Health centres, libraries and municipal service halls lose staff time to the same questions at the door. A maker selling to them from a catalogue needs a reception and guide robot. It greets visitors, talks, shows services on an upright touch screen, prints queue tickets, reads cards and leads people to a room. It has a head that turns and nods and two simple arms for gestures; the arms carry nothing.

It works indoors on hard, dry floors among children, elderly people and wheelchair users. They will lean on it, pull its arms and twist its head. It drives through ordinary doorways, finds its own charging station, and has an emergency stop. Staff must be able to push it aside by hand, and a technician must reach the battery without laying it down. Tickets use 80 mm paper in 50 mm rolls. It is a middle-priced product, and it should look finished from every side.

| Need | Target or limit |
|---|---|
| Volume | 300 a year |
| Height | 1.4 to 1.75 m |
| Width and depth, arms at rest | at most 750 x 600 mm |
| Mass | at most 80 kg |
| Speed on the level | 1 m/s |
| Stop from full speed, level | within 0.5 m |
| Slope | 1:12, held with the power off |
| Door sills | 8 mm, at creep |
| Running time, recharge | 8 h; within 10 h |
| Picture | at least 240 x 420 mm, between 0.55 and 1.3 m above the floor |
| Gestures | arms 60° forward, 20° back; head turns 45° and nods 15° each way |
| Rough handling, no damage | 80 N at an arm's tip, along its swing or outward; 14 N m on the head, turning or nodding |
| Push at 1.0 m height | 80 N from any side without falling |

---

**A tall body on a small base**

At 73.5 kg the robot weighs 721 N, and I estimate its centre of mass 0.42 m up, 4 mm ahead of the middle. A 1:12 slope pulls with 60 N. An 80 N push at 1.0 m tips with 80 N m. These numbers size the base.

I could use the full 600 mm of depth, but the base keeps visitors' feet and footrests away from the screen. I take an oval 561 mm wide and 505 mm deep, 510 with the bumper, and solve stability inside it.

**Wheels that stay on the floor**

Two 170 mm hub motors stand on the middle line, so the robot turns on the spot. Four castors carry the rest. With a rigid axle, front castors on an 8 mm sill would lift the drive wheels about 4 mm, and the robot would be stranded. So each wheel sits on a milled aluminium swing arm that drops 12 mm and rises 9.

A spring gives 0.74 N/mm x 70 mm = 52 N at twice the axle's lever, so 104 N at the wheel. With wheel and arm weight, the pair bears about 280 N. The arms trail from pivots 112 mm ahead and 100 mm up, so driving forward adds 100/112 = 0.89 of the thrust to the wheel load. At a friction of 0.45 the tyres pass 210 N forward but only 90 N backward. A steel bar ties the arms, so both springs resist a sideways push.

**Rocking without falling**

The castors keep 441 N and touch at least 144 mm from the middle. One pair lifts at 441 x 0.144 - 721 x 0.004 = 61 N m. The motors' rated 2 x 8 N m gives 188 N, or 79 N m of pitch, which is too much. The driver therefore limits starts and stops to 120 N, or 50 N m. A start also shifts 0.89 x 120 = 107 N from castors to wheels, so the front pair can lift at 334 x 0.144 + 721 x 0.004 = 51 N m. That is too close on an estimated centre of mass: starts need a lower limit.

For pushes, a pair of rollers at each end waits 2 mm above the floor, 194 mm out. At 4° of lean the drive wheels hang on their stops and the weight holds 721 x (0.190 - 0.42 x 0.07) = 116 N m. Sideways, over the outer wheel, I estimate 120 N m.

Sills need more than 120 N: I estimate 179 N at the drive wheels. Below 0.2 m/s the driver may give the full 188 N forward for half a second at a time.

**Stopping and holding**

Backward grip governs the stop. It takes 0.34 m at a friction of 0.6 (109 N) and 0.41 m at 0.45 (90 N). Down a ramp only 30 N would remain at 0.45, so speed there is held to 0.5 m/s. Spring-applied brakes of 2 x 4 N m hold 94 N against the slope's 60 N. A release button frees them for pushing. With a flat battery staff would push against locked brakes, so the release has eight long-life lithium cells of its own behind the hatch: 8 x 3 = 24 V, and 1.4 Ah at 0.5 A lasts over 2 h.

The stop button opens two relays in series, each by its own contact. The motors brake first; the relays follow about 0.6 s later.

The rubber bumper has about 3 mm of travel after it switches. At the 1.5 m/s² that a friction of 0.6 allows, that absorbs 0.1 m/s (0.1²/3 = 3 mm); at 0.45 it would take 4 mm, and I allow 20 ms for the signal, so the speed at contact must fall to 0.05 m/s (0.05²/2.5 + 0.05 x 0.02 = 2 mm). Down a ramp, with 30 N to brake 73.5 kg, it must fall to 0.03 m/s (0.03²/0.82 + 0.03 x 0.02 = 1.7 mm). The controller slows the robot that far first, by scanner, cameras and sonars.

**A column inside a thin skin**

A load-bearing skin would need thick walls and large moulds. I put the loads into an 8 mm chassis plate, four posts, a 6 mm deck and two 30 x 30 aluminium uprights 960 mm long. Brackets are laser-cut sheet, 2 or 3 mm thick, bent to an inside radius of one thickness. Solid 4 mm dowels set their height on the uprights.

The body shells are over a metre high. At 300 sets a year I vacuum form them from 4 mm ABS and the skirts from 5 mm, then rout and drill them. This asks for draft away from the seam and rounded pocket edges. Smaller visible pieces (door, side panels, arms, head) are injection moulded with 2.5 mm walls. Flat ones are laser cut.

**Screen, tickets and senses**

A bought 21.5 inch display leans back 5°, centred 894 mm up. Its picture is 268 x 476 mm, but the rounded opening covers the corners, so the software keeps buttons out of them.

The printer hangs behind a hinged door that also carries the card reader. A solenoid bolt locks it without current, so no keyhole shows. In return, the door opens only while the robot has power.

The scanner looks out through a dark blue acrylic band that passes both its infrared and the blue status light.

**Arms that people pull**

An arm's tip is 532 mm from its pivot, so 80 N outward bends the joint with 43 N m. On the gearhead's own 8 mm shaft that would be 43 000/50 = 860 MPa. Instead a 12 mm shaft of 42CrMo4 with a 6 mm bore runs in two 6001 bearings 36 mm apart. The shaft sees about 270 MPa and each bearing 1.2 kN, half its static rating. A 5 mm S355 spar, brazed to a steel hub, carries the load into the shell. I estimate 200 MPa in it.

Lifting the 1.3 kg arm to 60° takes 1.3 x 9.81 x 0.22 x 0.87 = 2.4 N m. A stepper with a 14:1 gearhead and a 3:1 spur stage is rated at 4 N m and peaks at 7. Pushed harder, it yields until a hardened pin meets the end of its slot. I size that stop for 44 N m, a little over the 43: 44 N m / 30 mm = 1.5 kN. There is no brake, so an arm may sink when power goes.

**A head that gives way**

The neck uses the same gear stage, on a hollow aluminium spindle in two 6804 bearings. The nod servo gives 2 N m through 4:1. If its gear were fixed, 14 N m on the head would put 3.5 N m on the servo. So the gear is held between two friction linings: 2 x 0.35 x 540 N x 16.25 mm = 6.1 N m, set to 6. The servo then sees 1.5 N m, and a stop screw takes the rest. One nod from end to end restores the zero.

**Energy and leads**

The 25.2 V, 42 Ah battery holds 1058 Wh; at 105 W that lasts 10.1 h, and 8.1 h once age has left 80% of it. A 35 Ah pack would then stop after 6.7 h. The pack is 102 mm high, and the scanner's lead crosses between it and the deck. Charging at 7 A takes 6 h plus topping up, through two rear contacts or a socket.

Leads rise behind the column and pass forward through a window in the shoulder beam. Three 3 mm leads go up the spindle's 13 mm bore. Each arm's sonar lead has a 5 x 2.8 mm plug, which passes the shaft's 6 mm bore.

Motors, castors, batteries, display, computers, sensors, printer, bearings and the clutch's spring are bought.

**Building and servicing it**

Chassis, wheels and battery come first, then deck and column. The shoulder cartridges and neck drive are pressed together on the bench. The printer and its door go in before them, the display and front shell after, then the rear shell, arms and head. The nod clutch covers two yoke screws, so it goes in after them.

The skirts go on last. With them off, the contact block and battery stop unscrewed and the straps eased, the 146 mm wide pack slides out between posts 168 mm apart, with the robot standing.

**Check against the brief**

- Volume, 300 a year: not shown; the processes chosen suit it, but assembly time and cost, for a middle price, have still to be worked out.
- Height: met, 1550 mm, within 1400 to 1750.
- Width and depth: met, about 660 x 510 mm against 750 x 600.
- Mass: met, 73.5 kg against 80.
- Speed: met, 112 rpm on 170 mm wheels gives 1.0 m/s.
- Stop: 0.34 to 0.41 m calculated; to be tested.
- Slope: met, 94 N of brake, and 90 N of grip at a friction of 0.45, against 60 N.
- Sills: to be tested; 188 N against an estimated 179 N is a thin margin, only 5%. If it fails, the driver must allow more of the motors' 16 N m peak for that half second, since the drive wheels have to climb too.
- Running time: to be tested; 10.1 h calculated with a new battery, and 25.2 x 42 x 0.8 / 105 = 8.1 h at 80% of its capacity. That is barely over 8 h, so the 105 W must be measured before the pack is ordered.
- Recharge: to be tested; 6 h plus topping up. Awake, the robot would take 4.2 of the 7 A, so display and computers must sleep on the dock.
- Docking: to be tested; an infrared receiver between the rear contacts seeks the station's beacon. Bumper, cameras and sonars face forward, so how the robot senses people while backing in must be worked out.
- Picture: missed at the corners. It measures 268 x 476 mm, from 657 to 1131 mm up, but the rounded frame cuts about 10 x 20 mm off each corner of a 240 x 420 mm rectangle. Opening, rim and glass must be squarer, to clear that rectangle. That crowds the corners of the dish round the screen, so the dish has to be redrawn with them, and the shell's forming tool with it.
- Tickets: met, the bought printer takes 80 mm paper in 50 mm rolls.
- Finish: shells, skirts and panels close every side; to be judged on a first sample.
- Gestures: met, -20 to +60°, ±45° and ±15°.
- Arm load: to be tested; I expect the shoulder beam's 3 mm flange to come close to yield. It must be made thicker or ribbed, by a stress sum round its bearing and motor holes.
- Head load: to be tested; clutch and stops are sized for 14 N m.
- Push: missed on the diagonals. I calculate 116 N m straight ahead against 80, but only about 90 on the diagonals, where the robot tips over a castor and a drive wheel. The robot rocks visibly first. That margin is too thin among children: an anti-tip roller must stand outside each line from castor to drive wheel. Its place and clearance have still to be worked out for pushes and sills.

Another compromise: the four spigots between the head's halves may need a light press to meet.

The model that follows has none of these yet: the diagonal anti-tip rollers, the squarer screen opening, the stiffer shoulder beam and the lower limit for starts. Don't release it until all four are in and tested.

design.py (build123d, millimetres) builds the pieces and their assembly, and ends with product, the parts list, where each made piece names the folder of its shop programs. Part 1 of 5:

FILE: design.py
"""Reception and guide robot: two hub-motor wheels, two swinging flippers, a head that pans and nods."""

import functools
import math
from bisect import bisect
from itertools import accumulate

from build123d import *


HEIGHT = 1550
WALL, MOULD_WALL = 3, 2.5  # vacuum-formed shells; moulded covers
FORM_DRAFT, BOSS_DRAFT = math.tan(math.radians(2.6)), math.tan(math.radians(0.6))
SEAM, BOND = 0.5, 0.1  # each half shell stops short of the middle; glue line
THIN, THICK = 2, 3  # sheet metal, bent to an inside radius of one thickness
CLEAR = {3: 3.4, 4: 4.5, 5: 5.5, 6: 6.6, 8: 9}  # clearance holes
CLINCH = {3: 4.2, 4: 5.4}  # holes for self-clinching nuts

# ---- Base skin: its plan is an oval of four arcs
SIDE_CENTRE, FRONT_CENTRE = 56, 42
SIDE_R, FRONT_R = 224.5, 294.5
OVAL_JOIN = math.degrees(math.atan2(FRONT_CENTRE, SIDE_CENTRE))  # where side and front arcs meet
SKIRT_LOW, SKIRT_KNEE, SKIRT_TOP, SKIRT_R = 30, 145, 171, 230
BUMPER_Z, BUMPER_H, BUMPER_HALF = 76, 11, 233
BUMPER_LEAD, BUMPER_RUN_OUT = 5, 40  # its nose stands so far ahead of skirt and body; at that angle it ends, and a cap runs on into the skirt
EYE_Z, EYE_W, EYE_H, EYE_FLOOR = 114, 76, 28, 242  # low window
EYE_BAY = (82, 36, 16, 45)  # width, height, corner and slope of its pocket
EYE_PORT, CAMERA_LENSES = 8, 29  # a clear port in that window before each of the depth camera's outer lenses
SONAR_D, SONAR_FACE, SONAR_PITCH = 13, 7, 24  # each eye is a sleeve round a sunken face
SKIRT_SONAR_Z, SKIRT_SONAR_TURN = 131, 23.5
BAND_TOP, BAND_T, BAND_INSET = 220, 3, 4.5
BAND_R, BAND_FLAT = (286.5, 213.5), 4  # middle radii at the front and the sides, and the flat between them
SHELF_Z, SHELF_T, SHELF_INSET = 158, 5, 46
BAND_H, BAND_Y, BAND_TURNS = BAND_TOP - SHELF_Z - SHELF_T, FRONT_CENTRE - FRONT_R + BAND_INSET + BAND_T / 2, (90 - OVAL_JOIN, OVAL_JOIN - 0.2)
SHELF_POSTS, SHELF_POST, SHELF_POST_THREAD = [(-92, -194), (92, -194)], (16, 11, SHELF_T + 0.5), (5, 12)  # the shelves slide into these posts' grooves, and the battery passes between the rear two
SEAM_BLOCK, SEAM_DROP, SEAM_TURN = (236, 24, 16), 65, 86.5  # inner edge, half length and thickness of the blocks behind the skirts' side seams
SEAM_HANGERS = [(264, 0), (245, -15), (245, 15)]

# ---- Body skin: rows of height, half width, half depth and fullness
TORSO = [(200, 276, 247, 2.08), (250, 281, 252, 2.08), (290, 277, 247, 2.15), (366, 266, 236, 2.3), (465, 257, 226, 2.5),
         (700, 243, 205, 2.85), (880, 232, 188, 3), (1030, 217, 170, 3), (1125, 203, 155, 2.9), (1172, 185, 142, 2.7),
         (1217, 157, 121, 2.45), (1253, 119, 95, 2.25), (1276, 85, 73, 2.1), (1288, 53, 51, 2.05), (1295, 20, 20, 2)]
TORSO_LOW, TORSO_TOP, POCKET_EDGE = 221, 1290, 11
SCREEN_Z, SCREEN_Y, SCREEN_LEAN = 894, -122, 5  # middle of the glass
SCREEN_SIZE, SCREEN_FULL = (145, 256), 3.4  # half sizes of the opening
RIM_W, RIM_T = 6, 2
DISH_Z, DISH_SIZE, DISH_FULL, DISH_GAP = 886, (171, 326), 3.1, 7.5
GRILLE_D, GRILLE_PITCH, GRILLE_LOW = 4, 8, 1085
MIC_TURN, MIC_SHARE, MIC_PORT, MIC_BOOT = 22.5, 0.4, 1.5, (12, 9)  # the microphones' ports in the dish under the screen, far from the speakers
CHEST_WINDOW, FACE_WINDOW = (1235, 104, 29), (1267, 66, 18)  # height above the floor, width, height
DOOR_Z, DOOR_SIZE, DOOR_FULL, DOOR_GAP = 430, (84, 107), 4, 0.8
PAPER_Z, PAPER_SLOT = 490, (104, 5)
CARD_Z, CARD_SLOT = 431, (10, 70)
DOOR_BOSSES, DOOR_STOPS = [(x, z) for x in (-46, 46) for z in (350, 468)], (70, 500)  # screwed to its carrier; landing on the printer shelf's lip
DOOR_CARRIER, DOOR_PIVOT, DOOR_RANGE = (60, 330, 478, 22), (-233, 264), (0, 60)  # half width, lower and upper edge and depth of the carrier, which drops forward about a pivot under the sill
DOOR_ARM, DOOR_ARM_LEAN, DOOR_ARM_STOP = (13, 70, 86), 78, 36  # width of its goosenecks and their radii round the sill; their lean from upright; where the stop screws catch them
HINGE_PIN, HINGE_PLAY, HINGE_FOOT, HINGE_SCREWS = (5, 6, 4), 0.3, (-7, 23), (38, 8)  # shoulder screws: diameter, length, thread; the bracket's edges and screws, from the pivot
LOCK_Z, LOCK_SIZE, LOCK_SCREWS, LOCK_BOLT, LOCK_STROKE = 464, (28, 15, 18), 11, (7, 7, 10), 6  # the hidden lock; its bolt's side, reach and height
DOOR_PAD, DOOR_PAD_X = (16, 24, 36), -72  # foam that the shut door squeezes, and that pushes it ajar when the lock is drawn
PANEL_X, PANEL_SIZE, PANEL_FULL, PANEL_GAP = 216, (321, 68), 4, 0.6  # side panel, along the flipper
PANEL_BOSSES = [(-64, -12, -34), (470, -35, -62)]  # along the flipper; depth of the skin and of the frame there
SHAFT_NOTCH, BOSS_NOTCH = 22, 18
STRIP_HALF, STRIP_T, STRIP_SCREW = 16, 4.2, 9  # strips lap the seam from inside, bonded to the front shell and screwed to the rear one
STRIPS = [(234, 290, 450, 500), (640, 670, 850, 880), (1112, 1150, 1255, 1289)]  # heights of each one's ends and screws: on the flank, behind the side panel, over the shoulder
SUNK_HEAD, SUNK_DEPTH, STRIP_INSERT = 6.72, 0.3, (3, 4, 3)  # ISO 10642 M3, just under the skin; its insert's thread, diameter and length
HATCH_Z, HATCH_Y, HATCH_BAY = 530, 190, (222, 212, 23, 33)  # service bay in the back
HATCH_HOLE, HATCH_SIZE, HATCH_RISE = (196, 150, 15), (216, 206, 20), 88
FAN_AT, FAN_PITCH, SWITCH_AT, SOCKET_AT = (35, 0), 71.5, (-60, 30), (-60, -30)  # on the hatch
BUTTON_HOLE = 22.3  # for 22 mm panel switches, IEC 60947-5-1
STOP_Z, STOP_Y, STOP_BAY, RELEASE_AT = 1080, 140, (208, 52, 22, 25), (-55, 0)  # bay of the stop button and the brake release
LOW_BOSS, HIGH_BOSS = (116, 464), (165, 247)  # on the printer shelf; on the cradle

# ---- Flippers: rows along the arm from its pivot (x, y0, y1, z0, z1, fullness, parting)
SHOULDER_X, SHOULDER_Z, SHOULDER_LEAN = 228, 1030, 7
SHOULDER_RANGE, PAN_RANGE, NOD_RANGE = (-20, 60), (-45, 45), (-15, 15)
FLIPPER = [(-92, -43, 43, -5.5, 11, 2.8, 0), (0, -51, 51, -6, 17.5, 2.8, 0), (64, -56, 56, -6.5, 26, 2.7, 0), (188, -64, 64, -9, 42, 2.6, 0),
           (295, -69, 69, -15, 49, 2.6, 0), (412, -68, 68, -20, 48, 2.6, 0), (532, -60, 60, -18, 43, 2.6, 0)]
FLIPPER_DOMES = (42, 58)
FLIPPER_SONAR = (384, 67.5, 11)
FLIPPER_SCREWS = [(300, -32), (300, 32), (470, 0)]
SPAR_ROOT, SPAR_WAIST, SPAR_END, SPAR_EAR = 35, 11, (170, 34), 9  # a steel spar carries the shell: half widths at hub and waist, its far screws, and the land round a screw
HUB_SCREWS, HUB_BOSS = [(x, side * y) for x, y in ((-14, 22), (14, 22), SPAR_END) for side in (-1, 1)], 11
HUB_D, HUB_FLAT, HUB_FLANGE, HUB_LEVELS, HUB_SET, KEY_HOLE = 26, 12, 34, (-5, -1.5, 3.5, 10.5), 6.5, 7
SONAR_PLUG, SONAR_PLUG_LEVEL = (5, 2.8, 12), -30  # the sonar's in-line plug lies in the shaft's bore, and is drawn out with the flipper

# ---- Head and neck
HEAD_HALF, HEAD_R, HEAD_FULL = 140, 122, 2.2
HEAD_Z = HEIGHT - HEAD_R
LENS_Z, LENS_D = 1520, 14
NECK_D, NECK_FLARE, NECK_FOOT, NECK_FLOOR = 80, 8, 1291, 1297
NECK_BALL, NECK_BALL_ARC, NECK_WAIST, NECK_LIP = 56.5, (50, 82), 3, 1.5  # the collar ends in a ball about the nod axis, which keeps the head's opening shut to 3 mm
NECK_SLOT = (100, 106)
HEAD_SCREWS = [(x, z) for x in (-90, 90) for z in (-78, 78)]
CARRIER_Y, CARRIER_SCREWS = -50, [(side * x, z) for side in (-1, 1) for x, z in ((15, -40), (30, 52))]
NOD_Z, YOKE_HALF, YOKE_W = 1345, 30, 36
YOKE_SCREWS = [(x, y) for x in (-15, 15) for y in (-9, 9)]
NOD_TEETH, NOD_GEAR_SCREWS, NOD_STOP, NOD_PIN, NOD_PLAY = (72, 18), [(8, -11), (8, 11)], 17, (8, 6), 0.2  # pivots and stop are shoulder screws
NOD_PILOT, NOD_THREAD, NOD_GEAR_GAP = (12, 0.1), (NOD_PIN[1], 13), 1  # the gear's hub has a pilot with that play in the yoke, and the pivot's thread; the teeth stand clear of the yoke
CLUTCH_TORQUE, CLUTCH_D, CLUTCH_SEAT, CLUTCH_FLATS, CLUTCH_CUP = 6, 45, 20, 16, (46, 52)  # the nod gear slips on its hub at so many N m; its cup holds the hub's flange
CLUTCH_FIT, CLUTCH_PLAY, CLUTCH_WEAR, CLUTCH_STUD = 0.05, 0.15, 1, (12, 1, 10.5, 1.5)  # play of gear and plate; room for the plate to follow the linings; the stud's thread, pitch, length and run-out
CLUTCH_FLANGE, LINING_T, CLUTCH_WEB, CLUTCH_PLATE_T, CLUTCH_LEAD = 9, 2, 4, 5, 0.6  # thicknesses in the stack, and the lead-in of its seat
DISC_SPRING, DISC_FREE, DISC_SQUEEZE = (25, 12.2, 0.7), 1.6, 0.5  # DIN 2093 C 25: its free height, and how far the nut squeezes it
SERVO_OFFSET, SERVO_EAR, SERVO_HORN = 10.1, 2.5, (12.1, 16.6)  # standard servo, 40 x 20
SERVO_SCREWS = [(SERVO_OFFSET + u, v) for u in (-24.75, 24.75) for v in (-5, 5)]
FACE_Z, FACE_BOARD, FACE_POSTS, FACE_LIFT = 1432, (150, 44), (19, 16), 30
FACE_PLUG, FACE_GROMMET = (0, -13), 20

# ---- Chassis
PLATE_Z, PLATE_T, PLATE_INSET, WHEEL_NOTCH, LEAD_BAY = 70, 8, 20, (138, 92), (60, 36)
FLOOR = PLATE_Z + PLATE_T
DECK_Z, DECK_T, DECK_INSET = 226, 6, 6.5  # its rim backs the body shells' lower edges
DECK_TOP, SEAM_Z = DECK_Z + DECK_T, DECK_Z - SEAM_DROP - SEAM_BLOCK[2]
POST_AT, POST_D, POST_THREAD = (122, 85), 20, (8, 18)
WHEEL_LEAD, TIE_Z, TIE_BAND = 6, 148, (4.8, 1.2)  # each wheel's lead is tied to a front post
CASTOR_AT, CASTOR_HOLES, CASTOR_D, CASTOR_TRAIL = (85, 158), 24, 50, 14  # short-trail castors that swivel just inside the skirt's lip
GUARD_AT, GUARD_HOLES, GUARD_D, GUARD_DROP = (27, 194), (15, 19), 40, 48  # a pair of anti-tip rollers at each end, at the lip and 2 above the floor
WHEEL_D, WHEEL_W, WHEEL_X, AXLE_D, AXLE_FLAT = 170, 50, 200, 16, 7
ARM_X, ARM_W, ARM_REACH, PIVOT_Z, ARM_SWING = 156, 24, 112, 100, (-6, 4.5)  # the wheels drop 12 and rise 9
ARM_TAIL, ARM_BOSS, ARM_EYE, CLAMP_SCREWS, CLAMP_T = (5.5, 15.5), 13, (2 * ARM_REACH + 1, 13.5), 18, 10
ROLL_BAR, ROLL_BAR_AHEAD, ROLL_BAR_SCREWS = (36, 8), 39, 8  # ties the swing arms together, so that both springs bear on the outer wheel against a push from the side
BLOCK_SIZE, BLOCK_CORNER, BLOCK_GAP, BLOCK_BASE, BLOCK_SCREWS = (51, 36, 34), 3, 26.4, 5, (19.5, 12)
PIN_D, PIN_HEAD, PIN_GROOVE = 10, (14, 3), (8, BLOCK_SIZE[0] + 0.1, BLOCK_SIZE[0] + 1.15)  # groove for DIN 6799 8
SPRING_D, SPRING_WIRE, SPRING_FITTED, SPRING_FREE = 25, 2, 90, 160  # 104 N on each wheel, 69 at full drop, besides its weight; the castors keep 440
GUIDE_STEP, GUIDE_THREAD, BUFFER, RUBBER_GRIP = 59, (6, 15), (18, 10, 4), 0.3
BATTERY_Y, BATTERY_SIZE, PAD_SIZE, PAD_T, PAD_FITTED, PAD_HOLE = 30, (140, 280, 102), (132, 272, 6), 7, 5, 14
TRAY_SCREWS, STRAP_Y, STRAP_SCREW, STRAP_W = (45, 95), (-60, 105), 86, 30
TRAY_LIP, BATTERY_STOP = 28, (52, 188)  # the pack lies between the tray's front lip and a stop that is screwed on behind it
SCANNER_Y, SCANNER_SEAT, SCANNER_BACK, SCANNER_HOLES, SCANNER_FOOT = -205, 74, 38, 28, (52, 17)
CAMERA_SIZE, CAMERA_SCREWS = (90, 24, 20), 22.5
CONTACT_Y, CONTACT_BLOCK, CONTACT_X, CONTACT_SIZE, CONTACT_SCREWS = 222, (82, 16, 54), 20, (20, 15), 32
DOCK_EYE = (8, 26)  # threaded infrared receiver for the dock's beacon
CONTACT_STUD, CONTACT_PITCH, LUG_T, LOCK_WASHER = (12, 24, 11), 1, 0.8, (5.1, 9.2, 1.2)  # each contact's stud (diameter, length, thread) passes through the block, and its lug is clamped on the stud's end
CONTACT_THREAD, BLOCK_THREAD, CLAMP_THREAD = (5, 10), (5, 15), (6, 16)
GROMMET_D, GROMMETS = 28, [(-150, -35), (150, -35), (-135, 152), (135, 152)]
DRIVER_Y, DRIVER_SIZE = -130, (136, 97, 31)
PILOT_Y, PILOT_SIZE = -18, (136, 110, 45)  # navigation computer
POWER_Y, POWER_BOARD, BOARD_T, BOARD_CORNER, BOARD_LIFT, BOARD_EDGE = 146, (200, 128), 1.6, 3, 10, 5

# ---- Column
UPRIGHT_X, UPRIGHT_Y, UPRIGHT, UPRIGHT_L, GROOVE_LIP = 90, 60, 30, 960, 2.1  # 30 x 30 profile, groove 8
UPRIGHT_TOP, UPRIGHT_THREAD = DECK_TOP + UPRIGHT_L, (8, 22)
GUSSET_SCREWS, GUSSET_FOOT = (45, 110), (55, 19)
PRINTER_Z, PRINTER_Y, PRINTER_SIZE, PRINTER_SCREWS = 516, -98, (120, 96, 112), (45, 35)  # it hangs under its shelf, wholly behind the door
PAPER_LID, CHUTE_Y, LIP_OPENING = (96, 70, 443), -216, (2 * DOOR_CARRIER[0] + 4, 14)  # width, height and place of the roll's lid; the chute's mouth; the lip's opening and the web over it
LIP_Y, SHELF_SCREWS, READER_SCREWS = -195, (25, 70), 28
WAIST_SCREWS, BEAM_SCREWS, CRADLE_SCREWS = (544, 572), (965, 1085), (815, 895)
COLUMN_PIN, PIN_SEAT, PIN_PROUD, PIN_HOLE = (4, 26), 3.98, 5, 4.2  # solid dowels, pressed into reamed seats in the uprights, set the height of each bracket
SHELF_PIN, CRADLE_PIN, WAIST_PIN, BEAM_PIN, TRAY_PIN, AERIAL_PIN = 469, 855, 558, 1025, 660, 1064
DISPLAY_DEPTH, VESA = 35, 50  # VESA 100, M4
TRAY_Z, TRAY_SIZE, TRAY_TOP_SCREW = 640, (216, 440), 845
BRAIN_Z, BRAIN_SIZE = 740, (168, 120, 32)  # interface computer
RESERVE_Z, RESERVE_SIZE = 450, (138, 36, 18)  # the brake release's own cells, behind the hatch
JOINT_BOARD = (130, 100)
PRINTER_PLUGS, AERIAL_X, LIGHT_ARC, LIGHT_INSET = {"supply": (12, 440), "data": (-12, 440), "drawer": (-36, 440)}, 48, (8, 44), 12
SENSOR_Y, SENSOR_TOP, SENSOR_SCREWS = -68, 67, (9, 20)
SPEAKER_AT, SPEAKER_HOLES, FACE_CAMERA = (62, -5), 31.5, (18, 15)

# ---- Geared joints of shoulders and neck: levels along the axis, the plate's outer face at SEAT
SEAT, HOUSING_END, HOUSING_FLANGE, HOUSING_PCD = -34, -85, 54, 46
BEARING_TOP, BEARING_LOW = SEAT - THICK, -81  # the shoulder's bearings stand 36 apart: 80 N outward on a flipper put 1.2 kN on each, half their static rating
SHOULDER_BEARING, NECK_BEARING = (12, 28, 8), (20, 32, 7)  # 6001 and 6804
GROOVES = {12: (11.5, 1), 20: (19, 1.2), 28: (29.4, 1.2), 32: (33.7, 1.2)}  # DIN 471 and 472: groove diameter, ring thickness
LUGS = {12: (3.3, 1.8, 1.7, 3.3), 20: (4, 2.6, 2, 3.6), 28: (4.8, 2.9, 2, 5.4), 32: (5.4, 3.2, 2.5, 6.6)}  # their lugs' height, back's width, plier holes and gap
NECK_SLEEVE = (22, 5)  # carries the spindle's circlip out past the lugs of the bore's
SHAFT_BORE, SHAFT_END, SPINDLE_BORE, SPINDLE_FLANGE, SPINDLE_PILOT = 6, 9, 13, (48, 7), (20, 4)
FLAT_DEPTH, FLAT_L = 0.8, 6
KEY_W, KEY_DEPTHS, GEAR_KEY, HUB_KEY = 5, (3, 2.3), (-24.5, 20), (1, 16)  # DIN 6885 A: depths in shaft and hub; each key's middle and length
SHAFT_FIT, BORE_FIT, RELIEF, SPACER_WALL = 0.006, 0.01, (0.15, 2), 1.75  # bearing seats k5 and M7; between its seats a shaft is relieved, but for a land under each end of the inner spacer
STOP_PIN, STOP_SEAT, STOP_END, MAGNET_SEAT = (5, 16), 4.98, SEAT - 2, 4.1
MODULE, GEAR_TEETH, PINION_TEETH, BACKLASH = 1, 72, 24, 0.06
GEAR_LOW, GEAR_W, GEAR_TOP, GEAR_SET = -31, 7, -17, -20.5
CENTRES = MODULE * (GEAR_TEETH + PINION_TEETH) / 2
STOP_R, HOME_R, HOME_SHORT, MOTOR_PCD, MOTOR_PILOT, MOTOR_SHAFT = 30, 32, 2, 28, 22, 8

# ---- Sockets, in each board's and unit's own plan
POWER_PLUGS = {"battery": (80, 55), "switch": (46, 48), "dock": (14, 56), "charger": (-15, 56), "fan": (-32, 56), "right lights": (-44, 56), "left lights": (-56, 56),
               "stop": (-74, 56), "bumper": (-92, 44), "link": (-92, 30), "release": (-16, 6), "brakes": (-16, 18),
               "wheels": (80, -55), "joints": (50, -56), "pilot": (21, -56), "printer": (-12, -56), "display": (-45, -56), "brain": (-78, -56), "reserve": (36, -56)}
JOINT_PLUGS = {"supply": (-40, -42), "link": (-18, -42), "nod": (4, -42), "face": (24, -42), "left motor": (42, 42), "neck motor": (0, 42),
               "right motor": (-42, 42), "left home": (58, 22), "neck home": (21, 42), "right home": (-58, 22), "left sonar": (58, 0), "right sonar": (-58, 0)}
DRIVER_PLUGS = {"left wheel": (-50, -20), "right wheel": (50, -20), "supply": (45, 25), "bus": (-20, 25), "brakes": (15, 25)}
PILOT_PLUGS = {"scanner": (-52, -35), "left sonar": (-52, -12), "camera": (52, -35), "right sonar": (52, -12), "bus": (-20, -35), "supply": (30, 35), "net": (0, 35),
               "link": (-30, 35), "beacon": (-52, 12), "battery": (52, 12)}
BRAIN_PLUGS = {"supply": (56, -45), "net": (34, -45), "link": (-18, -45), "printer": (-40, -45), "reader": (-60, -45), "display": (0, 10), "aerial": (60, 10),
               "head camera": (0, 45), "chest camera": (-17, 45), "face camera": (17, 45), "right speaker": (-60, 45), "left speaker": (60, 45), "right mic": (-66, -20), "left mic": (66, -20)}


# ================================================================ Sketches, bends and places

SIDES = (-1, 1)
UP = (Align.CENTER, Align.CENTER, Align.MIN)


def corners(x, y=None):
    return [(u * x, v * (x if y is None else y)) for u in SIDES for v in SIDES]


def pair(x, y=0):
    return [(-x, y), (x, y)]


def circle_of(diameter):
    """Four places on a pitch circle, between the axes."""
    return corners(diameter / 2 / math.sqrt(2))


def shifted(points, x=0, y=0):
    return [(u + x, v + y) for u, v in points]


def outline(*points):
    """A face through points (x, y); a third number rounds that corner, or chamfers it if negative."""
    edges, ends = [], []
    for before, point, after in zip(points[-1:] + points[:-1], points, points[1:] + points[:1]):
        at, size = Vector(point[:2]), point[2] if len(point) > 2 else 0
        back, on = ((Vector(p[:2]) - at).normalized() for p in (before, after))
        half = math.radians(back.get_angle(on)) / 2
        reach = size / math.tan(half) if size > 0 else -size
        ends.append((at + back * reach, at + on * reach))
        if size > 0:
            edges.append(Edge.make_three_point_arc(ends[-1][0], at + (back + on).normalized() * (size / math.sin(half) - size), ends[-1][1]))
        elif size:
            edges.append(Edge.make_line(*ends[-1]))
    edges += [Edge.make_line(a[1], b[0]) for a, b in zip(ends, ends[1:] + ends[:1]) if (a[1] - b[0]).length > 1e-6]
    face = Face(Wire.combine(edges)[0])
    return face if face.normal_at().Z > 0 else -face


def both_sides(*points):
    """An outline from its right half."""
    return outline(*points, *((-p[0], *p[1:]) for p in reversed(points)))


def rounded_face(width, height, corner, at=(0, 0)):
    return Pos(*at) * both_sides((width / 2, -height / 2, corner), (width / 2, height / 2, corner))


def turned(*points):
    """Revolves an outline of (radius, z) about Z."""
    revolve(Plane.XZ * outline(*points), Axis.Z)


def holes(d, points, plane=Plane.XY, depth=12):
    """Holes that reach depth to both sides of the plane."""
    with Locations(plane):
        with Locations(list(points)):
            Cylinder(d / 2, 2 * depth, mode=Mode.SUBTRACT)


def tapped(thread, points, plane):
    """Blind holes with a thread of (diameter, depth), and the tap drill's run-out."""
    d, depth = thread
    core = {3: 2.5, 4: 3.3, 5: 4.2, 6: 5, 8: 6.8}[d]
    with Locations(plane):
        with Locations(list(points)):
            Cylinder(d / 2, 2 * depth, mode=Mode.SUBTRACT)
            Cylinder(core / 2, 2 * (depth + d / 2), mode=Mode.SUBTRACT)


def flange(middle, way, width, t, face):
    """Bends a flange up from the edge of a sheet that lies on XY. Returns the plane of its inner face: X along the edge, Y up, Z outward."""
    out = Vector(math.cos(math.radians(way)), math.sin(math.radians(way)))
    edge = Plane(Vector(middle), Vector(0, 0, 1).cross(out), out)
    revolve(edge * both_sides((width / 2, 0), (width / 2, t)), Axis((*middle, 2 * t), -edge.x_dir), 90)
    extrude(edge.offset(t) * face, t, out)
    return edge.offset(t)


def lip(middle, way, width, t, height, corner=4):
    """A plain flange with round corners."""
    return flange(middle, way, width, t, both_sides((width / 2, 2 * t), (width / 2, height, corner)))


def seen_on(plane, point):
    return tuple(plane.to_local_coords(Vector(point)))[:2]


def on(plane, points=((0, 0),), level=0, turn=0):
    """Places on a plane, with Z along its normal."""
    return [Location(plane) * Location((x, y, level), (0, 0, turn)) for x, y in points]


def under(plane, points=((0, 0),), level=0):
    """Places on a plane, with Z against its normal."""
    return [place * Rot(180, 0, 0) for place in on(plane, points, level)]


def facing_back(y, z=0):
    """An upright plane whose normal points to the rear; its X is the robot's -X."""
    return Plane((0, y, z), (-1, 0, 0), (0, 1, 0))


def facing_side(side, x, y=0, z=0):
    """An upright plane whose normal points out to that side, with Y up."""
    return Plane((side * x, y, z), (0, side, 0), (side, 0, 0))


def shoulder(side):
    """A shoulder's frame: X down the flipper, Z out along the axis; Y points to the rear on side 1."""
    lean = math.radians(SHOULDER_LEAN)
    return Plane((side * SHOULDER_X, 0, SHOULDER_Z), (side * math.sin(lean), 0, -math.cos(lean)), (side * math.cos(lean), 0, math.sin(lean)))


NECK = Plane((0, 0, UPRIGHT_TOP + THICK - SEAT), (0, 1, 0), (0, 0, 1))


# ================================================================ Sculpted surfaces

def smooth(rows, steps):
    """A curve through the rows that never overshoots them, as a function of 0 to 1."""
    rates = [[(v - u) / h for u, v in zip(a, b)] for a, b, h in zip(rows, rows[1:], steps)]
    slopes = [rates[0], *([2 * p * q / (p + q) if p * q > 0 else 0 for p, q in zip(a, b)] for a, b in zip(rates, rates[1:])), rates[-1]]

    def row(part):
        s, k = part * sum(steps), 0
        while k < len(steps) - 1 and s > steps[k]:
            s, k = s - steps[k], k + 1
        t, h = s / steps[k], steps[k]
        return [(1 + 2 * t) * (1 - t) ** 2 * a + t * (1 - t) ** 2 * h * p + t * t * (3 - 2 * t) * b + t * t * (t - 1) * h * q
                for a, b, p, q in zip(rows[k], rows[k + 1], slopes[k], slopes[k + 1])]
    return row


def squircle(size, full, turn):
    """A point of an outline between ellipse (full 2) and rectangle."""
    c, s = math.cos(turn), math.sin(turn)
    r = (abs(c) ** full + abs(s) ** full) ** (-1 / full)
    return size[0] * r * c, size[1] * r * s


def squircle_points(size, full, count=48):
    return [squircle(size, full, 2 * math.pi * k / count) for k in range(count)]


def loop(points):
    return Wire([Edge.make_spline([Vector(p) for p in points], periodic=True, parameters=list(range(len(points) + 1)))])


def squircle_face(size, full, at=(0, 0), grow=0):
    """That outline as twenty arcs."""
    points = [squircle((size[0] + grow, size[1] + grow), full, math.radians(90 * q + t)) for q in range(4) for t in (-18, 0, 18, 26, 33, 39, 45, 51, 57, 64)]
    points = [Vector(x + at[0], y + at[1]) for x, y in points + points[:1]]
    return Face(Wire([Edge.make_three_point_arc(*points[k:k + 3]) for k in range(0, 40, 2)]))


torso_row = smooth(TORSO, [math.dist(a[:2], b[:2]) for a, b in zip(TORSO, TORSO[1:])])


def torso_point(part, turn, crease=True):
    """A point of the body's skin. The shells lean in from the seam by their draft; a side panel rounds that crease off."""
    z, a, b, full = torso_row(part)
    x, y = squircle((a, b), full, turn)
    return Vector(x * (1 - FORM_DRAFT * (-y if crease else y * y / max(abs(y), PANEL_SIZE[1])) / a), y, z)


def torso_part(z):
    return bisect(range(9000), z, key=lambda k: torso_row(k / 9000)[0]) / 9000


def beside_seam(z, ahead=0, side=1):
    """A place on the body's skin, so far ahead of the seam: X up along it, Z outward."""
    part, step = torso_part(z), 1e-3
    turn = side * math.acos(ahead / torso_row(part)[2]) - math.pi / 2
    up, way = torso_point(part + step, turn) - torso_point(part - step, turn), torso_point(part, turn + step) - torso_point(part, turn - step)
    return Plane(torso_point(part, turn), up, way.cross(up))


def torso_front(x, z):
    """The point of the body's front at that place."""
    part = torso_part(z)
    return torso_point(part, math.pi * (1 + bisect(range(9000), x, key=lambda k: torso_point(part, math.pi * (1 + k / 9000)).X) / 9000))


@functools.cache
def torso(depth, facing=-90):
    """The half of the body that faces forward (-90) or sideways (0), so deep under its skin; it runs on past the seam."""
    sections, rows, spans, step = [], 48, 20, 1e-3
    skin = lambda part, turn: torso_point(part, turn, facing != 0)
    for i in range(rows + 1):
        points, ways = [], []
        for j in range(spans + 1):
            part, turn = i / rows, math.radians(facing - 90 + 180 * j / spans)
            up, way = skin(part + step, turn) - skin(part - step, turn), (skin(part, turn + step) - skin(part, turn - step)).normalized()
            out = way.cross(up).normalized()
            points.append(skin(part, turn) - out * depth + up * (out.Z * depth / up.Z if i in (0, rows) else 0))
            ways.append(way)
        pace = (points[1] - points[0]).length
        skirt = [points[-1], points[-1] + ways[-1] * 7, points[0] - ways[0] * 7, points[0]]
        sections.append(Wire([Edge.make_spline(points, [ways[0] * pace, ways[-1] * pace], parameters=list(range(spans + 1)), scale=False),
                              *(Edge.make_line(a, b) for a, b in zip(skirt, skirt[1:]))]))
    return Solid.make_loft(sections)


SCREEN = Plane((0, SCREEN_Y, SCREEN_Z), (1, 0, 0), (0, -math.cos(math.radians(SCREEN_LEAN)), math.sin(math.radians(SCREEN_LEAN))))


def dish(depth):
    """The room of the dished oval, so deep under its face: it runs straight from the screen's edge out to the body's skin."""
    floor = SCREEN.offset(DISH_GAP)
    lows = [floor.from_local_coords(p) for p in squircle_points(SCREEN_SIZE, SCREEN_FULL)]
    rims = [torso_front(x, DISH_Z + z) for x, z in squircle_points(DISH_SIZE, DISH_FULL)]
    ends = [[], []]
    for k, (low, rim) in enumerate(zip(lows, rims)):
        way, after = rim - low, (k + 1) % len(lows)
        start = low - way.cross(lows[after] + rims[after] - lows[k - 1] - rims[k - 1]).normalized() * depth
        for end, level in zip(ends, (-4 - depth, 80)):
            end.append(start + way * ((level - (start - floor.origin).dot(floor.z_dir)) / way.dot(floor.z_dir)))
    return Solid.make_loft([loop(end) for end in ends], ruled=True)


def mic_port(side):
    """Where a microphone's port lies in the dish: Z outward."""
    def spot(turn, share):
        x, z = squircle(DISH_SIZE, DISH_FULL, math.radians(turn - 90))
        return SCREEN.offset(DISH_GAP).from_local_coords(squircle(SCREEN_SIZE, SCREEN_FULL, math.radians(turn - 90))) * (1 - share) + torso_front(x, DISH_Z + z) * share
    turn = side * MIC_TURN
    down, across = spot(turn, 1) - spot(turn, 0), spot(turn + 2, MIC_SHARE) - spot(turn - 2, MIC_SHARE)
    return Plane(spot(turn, MIC_SHARE), down, down.cross(across))


def bay(z, y, width, height, corner, slope, depth):
    """The room of a flat-floored pocket whose sides rise at that slope, so deep under its face."""
    grow = depth * math.tan(math.radians(slope / 2))
    with BuildPart() as room:
        with BuildSketch(Plane.XZ.offset(y - depth)):
            with Locations((0, z)):
                RectangleRounded(width + 2 * grow, height + 2 * grow, corner + grow)
        extrude(amount=min(50, height), taper=slope - 90)
    return room.part


def oval_point(inset, turn):
    """A point of the base's front half, by the angle of its normal from straight ahead."""
    s, c = math.sin(math.radians(turn)), math.cos(math.radians(turn))
    if abs(turn) <= 90 - OVAL_JOIN:
        return (FRONT_R - inset) * s, FRONT_CENTRE - (FRONT_R - inset) * c
    return math.copysign(SIDE_CENTRE, turn) + (SIDE_R - inset) * s, -(SIDE_R - inset) * c


def half_oval(inset):
    """The front half of the base's plan."""
    turns = [-90, OVAL_JOIN - 90, 90 - OVAL_JOIN, 90]
    with BuildSketch() as plan:
        with BuildLine():
            for a, b in zip(turns, turns[1:]):
                ThreePointArc(*(oval_point(inset, t) for t in (a, (a + b) / 2, b)))
            Line(oval_point(inset, 90), oval_point(inset, -90))
        make_face()
    return plan.face()


def round_oval(profile):
    """Turns profile(radius), a face in X and Z, round the front half of the oval."""
    with BuildPart() as ring:
        for centre, radius, start, angle in (((-SIDE_CENTRE, 0), SIDE_R, 180, OVAL_JOIN), ((0, FRONT_CENTRE), FRONT_R, 180 + OVAL_JOIN, 180 - 2 * OVAL_JOIN),
                                             ((SIDE_CENTRE, 0), SIDE_R, 360 - OVAL_JOIN, OVAL_JOIN)):
            revolve(Location(centre, start) * profile(radius), Axis((*centre, 0), (0, 0, 1)), angle)
    return ring.part


def skirt_inset(z):
    return SKIRT_R - math.sqrt(SKIRT_R ** 2 - max(SKIRT_KNEE - z, 0) ** 2)


@functools.cache
def skirt_body(depth):
    """The front half of the base, so deep under its skin; it runs on past the skirt's edges."""
    low, top = SKIRT_LOW - 18, SKIRT_TOP + 18

    def profile(radius):
        r, centre = SKIRT_R - depth, radius - SKIRT_R
        foot, core = centre + math.sqrt(r * r - (SKIRT_KNEE - low) ** 2), radius - 70
        with BuildSketch(Plane.XZ) as section:
            with BuildLine():
                Polyline((foot, low), (core, low), (core, top), (radius - depth, top), (radius - depth, SKIRT_KNEE))
                RadiusArc((radius - depth, SKIRT_KNEE), (foot, low), r)
            make_face()
        return section.sketch.face()

    with BuildPart() as base:
        add(round_oval(profile))
        extrude(Pos(0, 0, low) * half_oval(60), top - low, (0, 0, 1))
    return base.part


@functools.cache
def head_body(depth, way):
    """The head's front (-1) or back (1) half, so deep under its skin: a flattened ball about X."""
    points = [Vector(squircle((HEAD_HALF - depth, HEAD_R - depth), HEAD_FULL, math.pi * k / 12)) for k in range(13)]
    arch = [Edge.make_spline(points[:7], [Vector(0, 1), Vector(-1, 0)]), Edge.make_spline(points[6:], [Vector(-1, 0), Vector(0, -1)])]
    with BuildPart() as ball:
        revolve(Rot(-90 * way, 0, 0) * Face(Wire([*arch, Edge.make_line(points[-1], points[0])])), Axis.X, 180)
    return ball.part


def section(x, y0, y1, z0, z1, n, mid, slope, side):
    """Half of a flipper's outline across X, above or below mid; it leans in from mid by slope, the draft."""
    y, half, high = (y0 + y1) / 2, (y1 - y0) / 2, (z1 if side > 0 else z0) - mid
    lean = min(slope * abs(high), 0.6 * half)
    turns = [k * math.pi / 400 for k in range(401)]
    rise = [abs(math.sin(t)) ** (2 / n) if 0 < k < 400 else 0 for k, t in enumerate(turns)]
    fine = [Vector(x, y + (half - lean * r) * math.copysign(abs(math.cos(t)) ** (2 / n), math.cos(t)), mid + high * r) for t, r in zip(turns, rise)]
    run = [0, *accumulate((b - a).length for a, b in zip(fine, fine[1:]))]
    spots = [(bisect(run, s := run[-1] * k / 12) - 1, s) for k in range(1, 12)]
    points = [fine[0], *(fine[i] + (fine[i + 1] - fine[i]) * ((s - run[i]) / (run[i + 1] - run[i])) for i, s in spots), fine[-1]]
    ways = [Vector(0, -lean, way * high).normalized() * min(run[-1] / 12, 1.5 * abs(high)) for way in (1, -1)]
    return Wire([Edge.make_spline(points, ways, parameters=list(range(13)), scale=False), Edge.make_line((x, y0, mid), (x, y1, mid))])


def dome(row, depth):
    """Rows that close an end over depth."""
    x, y0, y1, z0, z1, n, mid = row
    return [(x + depth * (1 - math.sqrt(1 - f * f)), y0 * f, y1 * f, z0 * f, z1 * f, n, mid) for f in (0.12, 0.2, 0.3, 0.4, 0.5, 0.6, 0.7, 0.8, 0.87, 0.93, 0.97, 0.99, 1)]


@functools.cache
def flipper_body(side, wall=0.0, past=1):
    """The flipper's outer (1) or inner (-1) half; with wall, the room in it, which reaches past the parting."""
    rows = [(x, y0 + wall, y1 - wall, z0 + wall, z1 - wall, n, mid) for x, y0, y1, z0, z1, n, mid in FLIPPER]
    rows = [*dome((rows[0][0] + wall, *rows[0][1:]), FLIPPER_DOMES[0] - wall), *rows[1:-1], *dome((rows[-1][0] - wall, *rows[-1][1:]), wall - FLIPPER_DOMES[1])[::-1]]
    row = smooth(rows, [math.hypot(b[0] - a[0], 2.5 * (b[2] - a[2])) for a, b in zip(rows, rows[1:])])
    rows = [(*row(k / 47)[:6], -side * past * bool(wall)) for k in range(48)]
    near = [(rows[max(k - 1, 0)], rows[min(k + 1, 47)]) for k in range(48)]
    steep = [min(math.hypot(1, (b[2] - a[2]) / (b[0] - a[0])), 4) for a, b in near]
    return Solid.make_loft([section(*r, math.tan(math.radians(1.5)) * s, side) for r, s in zip(rows, steep)])


# ================================================================ Body shells

def window_face(z, width, height, grow=0):
    return rounded_face(width + 2 * grow, height + 2 * grow, height / 2 + grow, (0, z))


def door_face(grow=0):
    return squircle_face(DOOR_SIZE, DOOR_FULL, (0, DOOR_Z), grow)


def screen_face():
    return squircle_face((SCREEN_SIZE[0], SCREEN_SIZE[1] * math.cos(math.radians(SCREEN_LEAN))), SCREEN_FULL, (0, SCREEN.offset(DISH_GAP).origin.Z))


def grille_holes():
    """Speaker holes in the arch of the dish, in staggered rows."""
    inside = lambda x, z, size, full, grow: abs(x / (size[0] + grow)) ** full + abs(z / (size[1] + grow)) ** full < 1
    spots = [((i + j % 2 / 2) * GRILLE_PITCH, GRILLE_LOW + j * GRILLE_PITCH * 7 / 8) for j in range(20) for i in range(-22, 22)]
    return [(x, z) for x, z in spots if inside(x, z - DISH_Z, DISH_SIZE, DISH_FULL, -5) and not inside(x, z - SCREEN_Z, SCREEN_SIZE, SCREEN_FULL, 7)]


def seam_notches():
    """Place and diameter of the holes that the two body shells share: for the shoulder shafts and the side panels' bosses."""
    spots = [(0, PANEL_BOSSES[0][1], SHAFT_NOTCH), *((x, skin, BOSS_NOTCH) for x, skin, _ in PANEL_BOSSES)]
    return [(Location(shoulder(side)) * Pos(x, 0, skin), d) for side in SIDES for x, skin, d in spots]


HATCH_SCREWS = corners(UPRIGHT_X, HATCH_RISE)
REAR_SCREWS = [*shifted(HATCH_SCREWS, y=HATCH_Z), *pair(UPRIGHT_X, STOP_Z)]
REAR_BUTTONS = shifted([(0, 0), RELEASE_AT], y=STOP_Z)


def round_pocket_edges(form, radius):
    """Rounds the rims of the pockets that lie in the largest front face."""
    skin = max((f for f in form.faces() if f.center().Y < -20 and f.inner_wires()), key=lambda f: f.area)
    fillet([e for w in skin.inner_wires() for e in w.edges()], radius)


@functools.cache
def body_form(front, depth):
    """The front or the rear half of the body with its pockets; at the depth of the wall it is the forming plug."""
    with BuildPart() as form:
        add(torso(depth))
        add(dish(depth) if front else [bay(HATCH_Z, HATCH_Y, *HATCH_BAY, depth), bay(STOP_Z, STOP_Y, *STOP_BAY, depth)], mode=Mode.SUBTRACT)
        round_pocket_edges(form, POCKET_EDGE - depth)
    return form.part


def body_half(front):
    """A formed half of the body, trimmed, and notched at the seam."""
    with BuildPart() as shell:
        add(body_form(front, 0))
        with Locations((0, -SEAM, TORSO_LOW)):
            Box(600, 300, TORSO_TOP - TORSO_LOW, align=(Align.CENTER, Align.MAX, Align.MIN), mode=Mode.INTERSECT)
        add(body_form(front, WALL), mode=Mode.SUBTRACT)
        add([place * Solid.make_cylinder(d / 2, 24, Plane.XY.offset(-12)) for place, d in seam_notches()], mode=Mode.SUBTRACT)
    return shell.part


def make_front_shell():
    with BuildPart() as shell:
        add(body_half(True))
        openings = (screen_face(), door_face(DOOR_GAP), window_face(*CHEST_WINDOW), window_face(*FACE_WINDOW))
        extrude([Plane.XZ * opening for opening in openings], 300, (0, -1, 0), mode=Mode.SUBTRACT)
        holes(GRILLE_D, grille_holes(), Plane.XZ.offset(115), 30)
        for side in SIDES:
            holes(MIC_PORT, [(0, 0)], mic_port(side), 2 * WALL)
    return shell.part


def strip_seats():
    """Where the rear shell is screwed to the seam strips."""
    return [beside_seam(z, STRIP_SCREW, side) for _, *screws, _ in STRIPS for side in SIDES for z in screws]


def countersink():
    r, mouth = CLEAR[3] / 2, SUNK_HEAD / 2 + 0.05
    level = lambda radius: radius - SUNK_HEAD / 2 - SUNK_DEPTH
    with BuildPart() as room:
        turned((0, -2 * WALL), (r, -2 * WALL), (r, level(r)), (mouth, level(mouth)), (mouth, WALL), (0, WALL))
    return room.part


def make_rear_shell():
    with BuildPart() as shell:
        add(body_half(False))
        extrude(Plane.XZ * rounded_face(*HATCH_HOLE, (0, HATCH_Z)), 300, (0, -1, 0), mode=Mode.SUBTRACT)
        holes(CLEAR[5], REAR_SCREWS, Plane.XZ, 300)
        holes(BUTTON_HOLE, REAR_BUTTONS, Plane.XZ, 300)
        add([seat * countersink() for seat in strip_seats()], mode=Mode.SUBTRACT)
    return shell.part


def seam_point(z, depth, ahead=0):
    """A point so deep under the seam, moved straight ahead."""
    x, _, z = beside_seam(z).offset(-depth).origin
    return Vector(x, -ahead, z)


def strip_half(low, high):
    """Half of a strip as it is moulded: it follows the front shell's inner face, and has draft from the seam."""
    def blade(ahead):
        start, lean = low - STRIP_T, 2 * BOSS_DRAFT * ahead
        stations = [start + (high - start - lean) * math.sin(math.pi * k / 24) for k in range(13)]
        inner, outer = ([seam_point(z, depth, ahead) for z in stations] for depth in (WALL + STRIP_T - lean, -2 * WALL))
        return Wire([Edge.make_spline(inner), Edge.make_line(inner[-1], outer[-1]), Edge.make_spline(outer[::-1]), Edge.make_line(outer[0], inner[0])])

    with BuildPart() as half:
        add(Solid.make_loft([blade(0), blade(STRIP_HALF)], ruled=True))
        split(bisect_by=Plane((0, 0, low), z_dir=(0, 2 * BOSS_DRAFT, 1)))
        add(torso(WALL + BOND), mode=Mode.INTERSECT)
    return half.part


def seam_strip(*heights):
    """Its halves are alike, so that it serves either side."""
    with BuildPart() as strip:
        add(strip_half(heights[0], heights[-1]))
        for z in heights[1:-1]:
            holes(STRIP_INSERT[1], [(0, 0)], beside_seam(z, STRIP_SCREW))
        mirror(about=Plane.XZ)
    return strip.part


def make_flank_strip():
    return seam_strip(*STRIPS[0])


def make_middle_strip():
    return seam_strip(*STRIPS[1])


def make_shoulder_strip():
    return seam_strip(*STRIPS[2])


def tube(d, length, draft=BOSS_DRAFT):
    """A boss or a core pin along Z that starts at diameter d and widens by its draft."""
    return Solid.make_cone(d / 2, d / 2 + draft * length, length)


def insert_boss(screw, length, outside=0):
    """A tubular boss along Z for a heat-set insert in its tip."""
    with BuildPart() as boss:
        tip, seat, deep = outside / 2 or screw + 0.5, (screw + 1) / 2, 9
        turned((seat, 0), (tip, 0), (tip + BOSS_DRAFT * length, length), (seat - BOSS_DRAFT * (length - deep), length), (seat, deep))
    return boss.part


def door_prism():
    with BuildPart() as prism:
        with BuildSketch(Plane.XZ.offset(170)):
            add(door_face())
            add([window_face(PAPER_Z, *PAPER_SLOT), rounded_face(*CARD_SLOT, CARD_SLOT[0] / 2, (0, CARD_Z))], mode=Mode.SUBTRACT)
        extrude(amount=90)
    return prism.part


LIP, DOOR_INSERTS, DOOR_INSERT_SEAT = Plane.XZ.offset(-LIP_Y), [*DOOR_BOSSES, *pair(READER_SCREWS, CARD_Z)], (5, 9)


def door_bosses():
    """For the carrier and the card reader, and the two on which the door shuts."""
    return [place * tube(9, 48).cut(tube(4.8, 48, -BOSS_DRAFT)) for place in on(LIP, [*DOOR_INSERTS, *pair(*DOOR_STOPS)])]


def skin_patch(prism, outer, inner, bosses=()):
    """What lies between two skins inside a prism, with the bosses behind it."""
    with BuildPart() as room:
        add(inner)
        if bosses:
            add(bosses, mode=Mode.SUBTRACT)
    with BuildPart() as patch:
        add(prism)
        add(outer, mode=Mode.INTERSECT)
        add(room.part, mode=Mode.SUBTRACT)
    return patch.part


def make_door():
    with BuildPart() as door:
        add(skin_patch(door_prism(), torso(0), torso(MOULD_WALL), door_bosses()))
        holes(DOOR_INSERT_SEAT[0], DOOR_INSERTS, LIP, DOOR_INSERT_SEAT[1])
    return door.part

def window_prism(z, width, height):
    """Narrows into the body by its draft."""
    with BuildPart() as prism:
        with BuildSketch(Plane.XZ.offset(1 - torso_front(0, z - height / 2).Y)):
            add(window_face(z, width, height, -BOND))
        extrude(amount=-36, taper=0.6)
    return prism.part


def window(z, width, height):
    with BuildPart() as pane:
        add(skin_patch(window_prism(z, width, height), torso(0), torso(MOULD_WALL)))
    return pane.part


def make_chest_window():
    return window(*CHEST_WINDOW)


def make_face_window():
    return window(*FACE_WINDOW)


def panel_prism():
    return Solid.extrude(Pos(0, 0, -80) * squircle_face(PANEL_SIZE, PANEL_FULL, (PANEL_X, 0)), (0, 0, 110))


def panel_skin(depth):
    """The body's side in the shoulder's frame, so deep under the side panel's face."""
    return shoulder(1).to_local_coords(torso(depth - PANEL_GAP - MOULD_WALL, 0))


def panel_bosses():
    return [Pos(x, 0, seat) * tube(13.5, 36) for x, _, seat in PANEL_BOSSES]


def panel_holes():
    """The shaft's hole and the screw wells, all formed from the outside."""
    return [Solid.make_cylinder(9.5, 40, Plane.XY.offset(-20)),
            *(Pos(x, 0, seat + MOULD_WALL) * tube(9, 50).fuse(Solid.make_cylinder(CLEAR[4] / 2, 4, Plane.XY.offset(-3))) for x, _, seat in PANEL_BOSSES)]


def make_side_panel():
    with BuildPart() as panel:
        add(skin_patch(panel_prism(), panel_skin(0), panel_skin(MOULD_WALL), panel_bosses()))
        add(panel_holes(), mode=Mode.SUBTRACT)
    return panel.part


CRADLE = Plane(SCREEN.offset(-DISPLAY_DEPTH).origin, (-1, 0, 0), -SCREEN.z_dir)


def boss_seat(high, side):
    """Where a boss of the front shell meets the frame; Z runs toward the shell."""
    return Plane((on(SCREEN, [(side * HIGH_BOSS[0], HIGH_BOSS[1])], -DISPLAY_DEPTH) if high else on(Plane.XZ, [(side * LOW_BOSS[0], LOW_BOSS[1])], -LIP_Y))[0])


def shell_boss(high, side):
    """A pillar whose foot is bonded into the front shell."""
    with BuildPart() as boss:
        turned((0, 0), (7, 0, -0.4), (7, 3), (12, 10), (12, 70), (0, 70))
        add(boss_seat(high, side).to_local_coords(torso(WALL + BOND)), mode=Mode.INTERSECT)
        holes(5, [(0, 0)], depth=9.5)  # M4 insert
    return boss.part


def make_high_left_boss():
    return shell_boss(True, -1)


def make_high_right_boss():
    return shell_boss(True, 1)


def make_low_left_boss():
    return shell_boss(False, -1)


def make_low_right_boss():
    return shell_boss(False, 1)


def make_screen_rim():
    with BuildPart() as rim:
        extrude(squircle_face(SCREEN_SIZE, SCREEN_FULL, grow=5), RIM_T, (0, 0, 1))
        extrude(squircle_face(SCREEN_SIZE, SCREEN_FULL, grow=-RIM_W), RIM_T, (0, 0, 1), mode=Mode.SUBTRACT)
    return rim.part


def make_hatch():
    with BuildPart() as hatch:
        with BuildSketch():
            RectangleRounded(*HATCH_SIZE)
            for k in range(-4, 5):  # fan outlet
                with Locations((FAN_AT[0], FAN_AT[1] + 8 * k)):
                    SlotOverall(2 * math.sqrt(38 ** 2 - (8 * k) ** 2), 4.5, mode=Mode.SUBTRACT)
        extrude(amount=THICK)
        holes(CLEAR[5], HATCH_SCREWS)
        holes(CLEAR[4], shifted(corners(FAN_PITCH / 2), *FAN_AT))
        holes(BUTTON_HOLE, [SWITCH_AT])
        holes(16.2, [SOCKET_AT])
    return hatch.part


# ================================================================ Base skin

@functools.cache
def skirt_form(depth):
    with BuildPart() as form:
        add(skirt_body(depth))
        add(bay(EYE_Z, EYE_FLOOR, *EYE_BAY, depth), mode=Mode.SUBTRACT)
        round_pocket_edges(form, WALL + 2 - depth)
    return form.part


def seam_screws():
    """Where a skirt is screwed on, at its two ends: Z outward."""
    turn = math.radians(SEAM_TURN)
    return [Plane((*oval_point(0, side * SEAM_TURN), SEAM_Z + SEAM_BLOCK[2] / 2), (0, 0, 1), (side * math.sin(turn), -math.cos(turn), 0)) for side in SIDES]


def skirt_half():
    with BuildPart() as skirt:
        add(skirt_form(0))
        with Locations((0, -SEAM, SKIRT_LOW)):
            Box(600, 300, SKIRT_TOP - SKIRT_LOW, align=(Align.CENTER, Align.MAX, Align.MIN), mode=Mode.INTERSECT)
        add(skirt_form(WALL), mode=Mode.SUBTRACT)
        extrude(Plane.XZ * window_face(EYE_Z, EYE_W, EYE_H), 300, (0, -1, 0), mode=Mode.SUBTRACT)
        for seat in seam_screws():
            holes(CLEAR[5], [(0, 0)], seat)
    return skirt.part


def skirt_sonar(side):
    """Where a sonar's eyes stand in the skirt: X upright, Z outward."""
    turn = math.radians(side * SKIRT_SONAR_TURN)
    return Plane((*oval_point(skirt_inset(SKIRT_SONAR_Z), side * SKIRT_SONAR_TURN), SKIRT_SONAR_Z), (0, 0, 1), (math.sin(turn), -math.cos(turn), 0))


def bumper_face(grow=BOND):
    return window_face(BUMPER_Z, 2 * BUMPER_HALF, BUMPER_H, grow)


def bumper_profile(radius):
    back, root, nose = radius - PLATE_INSET + 0.3, radius - skirt_inset(BUMPER_Z + BUMPER_H / 2), 3
    lower = [(back, -BUMPER_H / 2), (root, -BUMPER_H / 2), (radius + BUMPER_LEAD, -nose, nose)]
    return Plane.XZ * Pos(0, BUMPER_Z) * outline(*lower, *((r, -z, *rest) for r, z, *rest in reversed(lower)))


def make_bumper_cap():
    """Solid rubber that carries the bumper's line on until it sinks into the skirt; turned over, it serves the other end."""
    skin = SIDE_R - skirt_inset(BUMPER_Z)
    start, end = Vector(oval_point(-BUMPER_LEAD - 1, BUMPER_RUN_OUT)), Vector(BUMPER_HALF, -math.sqrt(skin ** 2 - (BUMPER_HALF - SIDE_CENTRE) ** 2))
    with BuildPart() as cap:
        add(round_oval(bumper_profile))
        extrude(Plane.XZ * bumper_face(0), 300, (0, -1, 0), mode=Mode.INTERSECT)
        split(bisect_by=Plane(start, z_dir=Vector(1, 0, 0).rotate(Axis.Z, BUMPER_RUN_OUT)).offset(BOND))
        split(bisect_by=Plane(start, z_dir=Vector(0, 0, 1).cross(end - start)))
    return cap.part


def make_front_skirt():
    with BuildPart() as skirt:
        add(skirt_half())
        extrude(Plane.XZ * bumper_face(), 300, (0, -1, 0), mode=Mode.SUBTRACT)
        for side in SIDES:
            holes(SONAR_D, pair(SONAR_PITCH / 2), skirt_sonar(side))
    return skirt.part


def make_rear_skirt():  # its window shows the charging contacts
    with BuildPart() as skirt:
        add(skirt_half())
    return skirt.part


def make_skirt_shelf():
    slot = SHELF_POST[1] / 2 + 0.25
    with BuildPart() as shelf:
        with BuildSketch():
            add(half_oval(WALL + BOND))
            add(half_oval(SHELF_INSET), mode=Mode.SUBTRACT)
            Rectangle(600, 2 * SEAM_BLOCK[1] + 4, mode=Mode.SUBTRACT)
            with Locations(SHELF_POSTS):  # forks with a flared mouth
                RectangleRounded(36, 28, 3)
                add(both_sides((slot, -slot, slot), (slot, 9), (slot + 4, 16)), mode=Mode.SUBTRACT)
        extrude(amount=SHELF_T)
    return shelf.part


def make_skirt_standoff():
    (d, neck, groove), seat = SHELF_POST, SHELF_Z - FLOOR
    with BuildPart() as post:
        turned((0, 0), (d / 2, 0, -0.8), (d / 2, seat), (neck / 2, seat), (neck / 2, seat + groove), (d / 2, seat + groove), (d / 2, seat + groove + 3, -0.8), (0, seat + groove + 3))
        tapped(SHELF_POST_THREAD, [(0, 0)], Plane.XY)
    return post.part


def seam_block_threads():
    """The seats of the front and the rear skirt's screws on the right-hand block."""
    return [Plane(Pos(0, 0, -SEAM_Z) * Rot(0, 0, turn) * Location(seat.offset(-WALL))) for turn, seat in zip((180, 0), seam_screws())]


def make_seam_block():
    inner, half, thick = SEAM_BLOCK
    with BuildPart() as block:
        with BuildSketch():
            add(rounded_face(100, 2 * half, 4, (inner + 50, 0)))
            with Locations(Location((SIDE_CENTRE, 0), 180)):
                Circle(SIDE_R - WALL, mode=Mode.INTERSECT)
        extrude(amount=thick, dir=(0, 0, 1))
        holes(CLEAR[5], SEAM_HANGERS, depth=thick)
        for seat in seam_block_threads():
            tapped(BLOCK_THREAD, [(0, 0)], seat)
    return block.part


def make_light_band():
    """Half of the dark band: dyed deep blue, it passes the LEDs' blue and the scanner's infrared, and looks black when unlit."""
    with BuildPart() as band:
        with BuildSketch():
            for side in SIDES:
                with BuildLine() as path:
                    front = JernArc((0, BAND_Y), (side, 0), BAND_R[0], side * BAND_TURNS[0])
                    flat = Line(front @ 1, front @ 1 + (front % 1) * BAND_FLAT)
                    JernArc(flat @ 1, flat % 1, BAND_R[1], side * BAND_TURNS[1])
                trace(path.line, BAND_T)
        extrude(amount=BAND_H, dir=(0, 0, 1))
    return band.part


def make_low_window():
    with BuildPart() as pane:
        extrude(rounded_face(*EYE_BAY[:3]), THIN, (0, 0, 1))
        holes(EYE_PORT + BOND, pair(CAMERA_LENSES))
    return pane.part


def make_window_port():
    with BuildPart() as port:
        Cylinder(EYE_PORT / 2, THIN, align=UP)
    return port.part


# ================================================================ Flippers and head inside

def flipper_bosses(side):
    """The bosses of the outer half (1), which take inserts, or of the inner half (-1), on which those stand."""
    seat, top = HUB_LEVELS[1:3]
    if side > 0:
        return [*(Pos(*p, top) * insert_boss(4, 40, outside=HUB_BOSS) for p in HUB_SCREWS), *(Pos(*p, seat) * insert_boss(4, 52) for p in FLIPPER_SCREWS)]
    socket = Solid.make_cylinder(4.6, -seat)
    return [*(place * tube(12.5, 12) for place in under(Plane.XY, HUB_SCREWS, seat)), *(place * tube(12.5, 24).cut(socket) for place in under(Plane.XY, FLIPPER_SCREWS))]


def flipper_wells():
    """The hub's hole and the screw wells of the inner half."""
    well = tube(8.4, 30).fuse(Solid.make_cylinder(CLEAR[4] / 2, 4, Plane.XY.offset(-2.5)))
    return [Solid.make_cylinder(HUB_FLANGE / 2 + 0.3, 20, Plane.XY.offset(-20)), *(place * well for place in under(Plane.XY, HUB_SCREWS + FLIPPER_SCREWS, HUB_LEVELS[1] - 2))]


@functools.cache
def flipper_half(side):
    """A half as it is moulded."""
    with BuildPart() as bosses:
        add(flipper_bosses(side))
        add(flipper_body(side, MOULD_WALL / 2, 3), mode=Mode.INTERSECT)
    with BuildPart() as half:
        add(flipper_body(side))
        add(flipper_body(side, MOULD_WALL), mode=Mode.SUBTRACT)
        add(bosses.part)
        if side < 0:
            add(flipper_wells(), mode=Mode.SUBTRACT)
    return half.part


def flipper_sonar(side):
    x, y, z = FLIPPER_SONAR
    return Plane((x, -side * y, z), (1, 0, 0), (0, -side, 0))


def flipper_key_hole(side):
    """Where a key reaches the hub's set screw, in the rear edge."""
    return Plane((0, side * FLIPPER[1][2], HUB_SET), (1, 0, 0), (0, side, 0))


def flipper(side):
    with BuildPart() as shell:
        add(flipper_half(1))
        holes(SONAR_D, pair(SONAR_PITCH / 2), flipper_sonar(side), 10)
        holes(KEY_HOLE, [(0, 0)], flipper_key_hole(side), 10)
    return shell.part


def make_left_flipper():
    return flipper(-1)


def make_right_flipper():
    return flipper(1)


def make_flipper_back():
    with BuildPart() as back:
        add(flipper_half(-1))
    return back.part


def hub_face(gap=0):
    """The hub's spigot; its flat clocks the spar to the keyway."""
    with BuildSketch() as spigot:
        Circle(HUB_D / 2 + gap)
        with Locations((0, HUB_FLAT + gap)):
            Rectangle(HUB_D, HUB_D, align=(Align.CENTER, Align.MIN), mode=Mode.SUBTRACT)
    return spigot.face()


def hub_blank():
    (low, seat, _, end), bore = HUB_LEVELS, SHOULDER_BEARING[0] / 2 + 2
    return [(bore, low, -0.5), (HUB_FLANGE / 2, low, -0.5), (HUB_FLANGE / 2, seat), (HUB_D / 2, seat), (HUB_D / 2, end, -0.5), (bore, end, -0.5)]


def make_flipper_hub():
    with BuildPart() as hub:
        turned(*hub_blank())
        with Locations((0, HUB_FLAT, HUB_LEVELS[1])):
            Box(HUB_D, HUB_D, HUB_D, align=(Align.CENTER, Align.MIN, Align.MIN), mode=Mode.SUBTRACT)
        holes(4, [(0, HUB_SET)], Plane.XZ.offset(-HUB_D / 2), HUB_D / 2)
        hub_keyway(hub_blank()[0][0])
    return hub.part
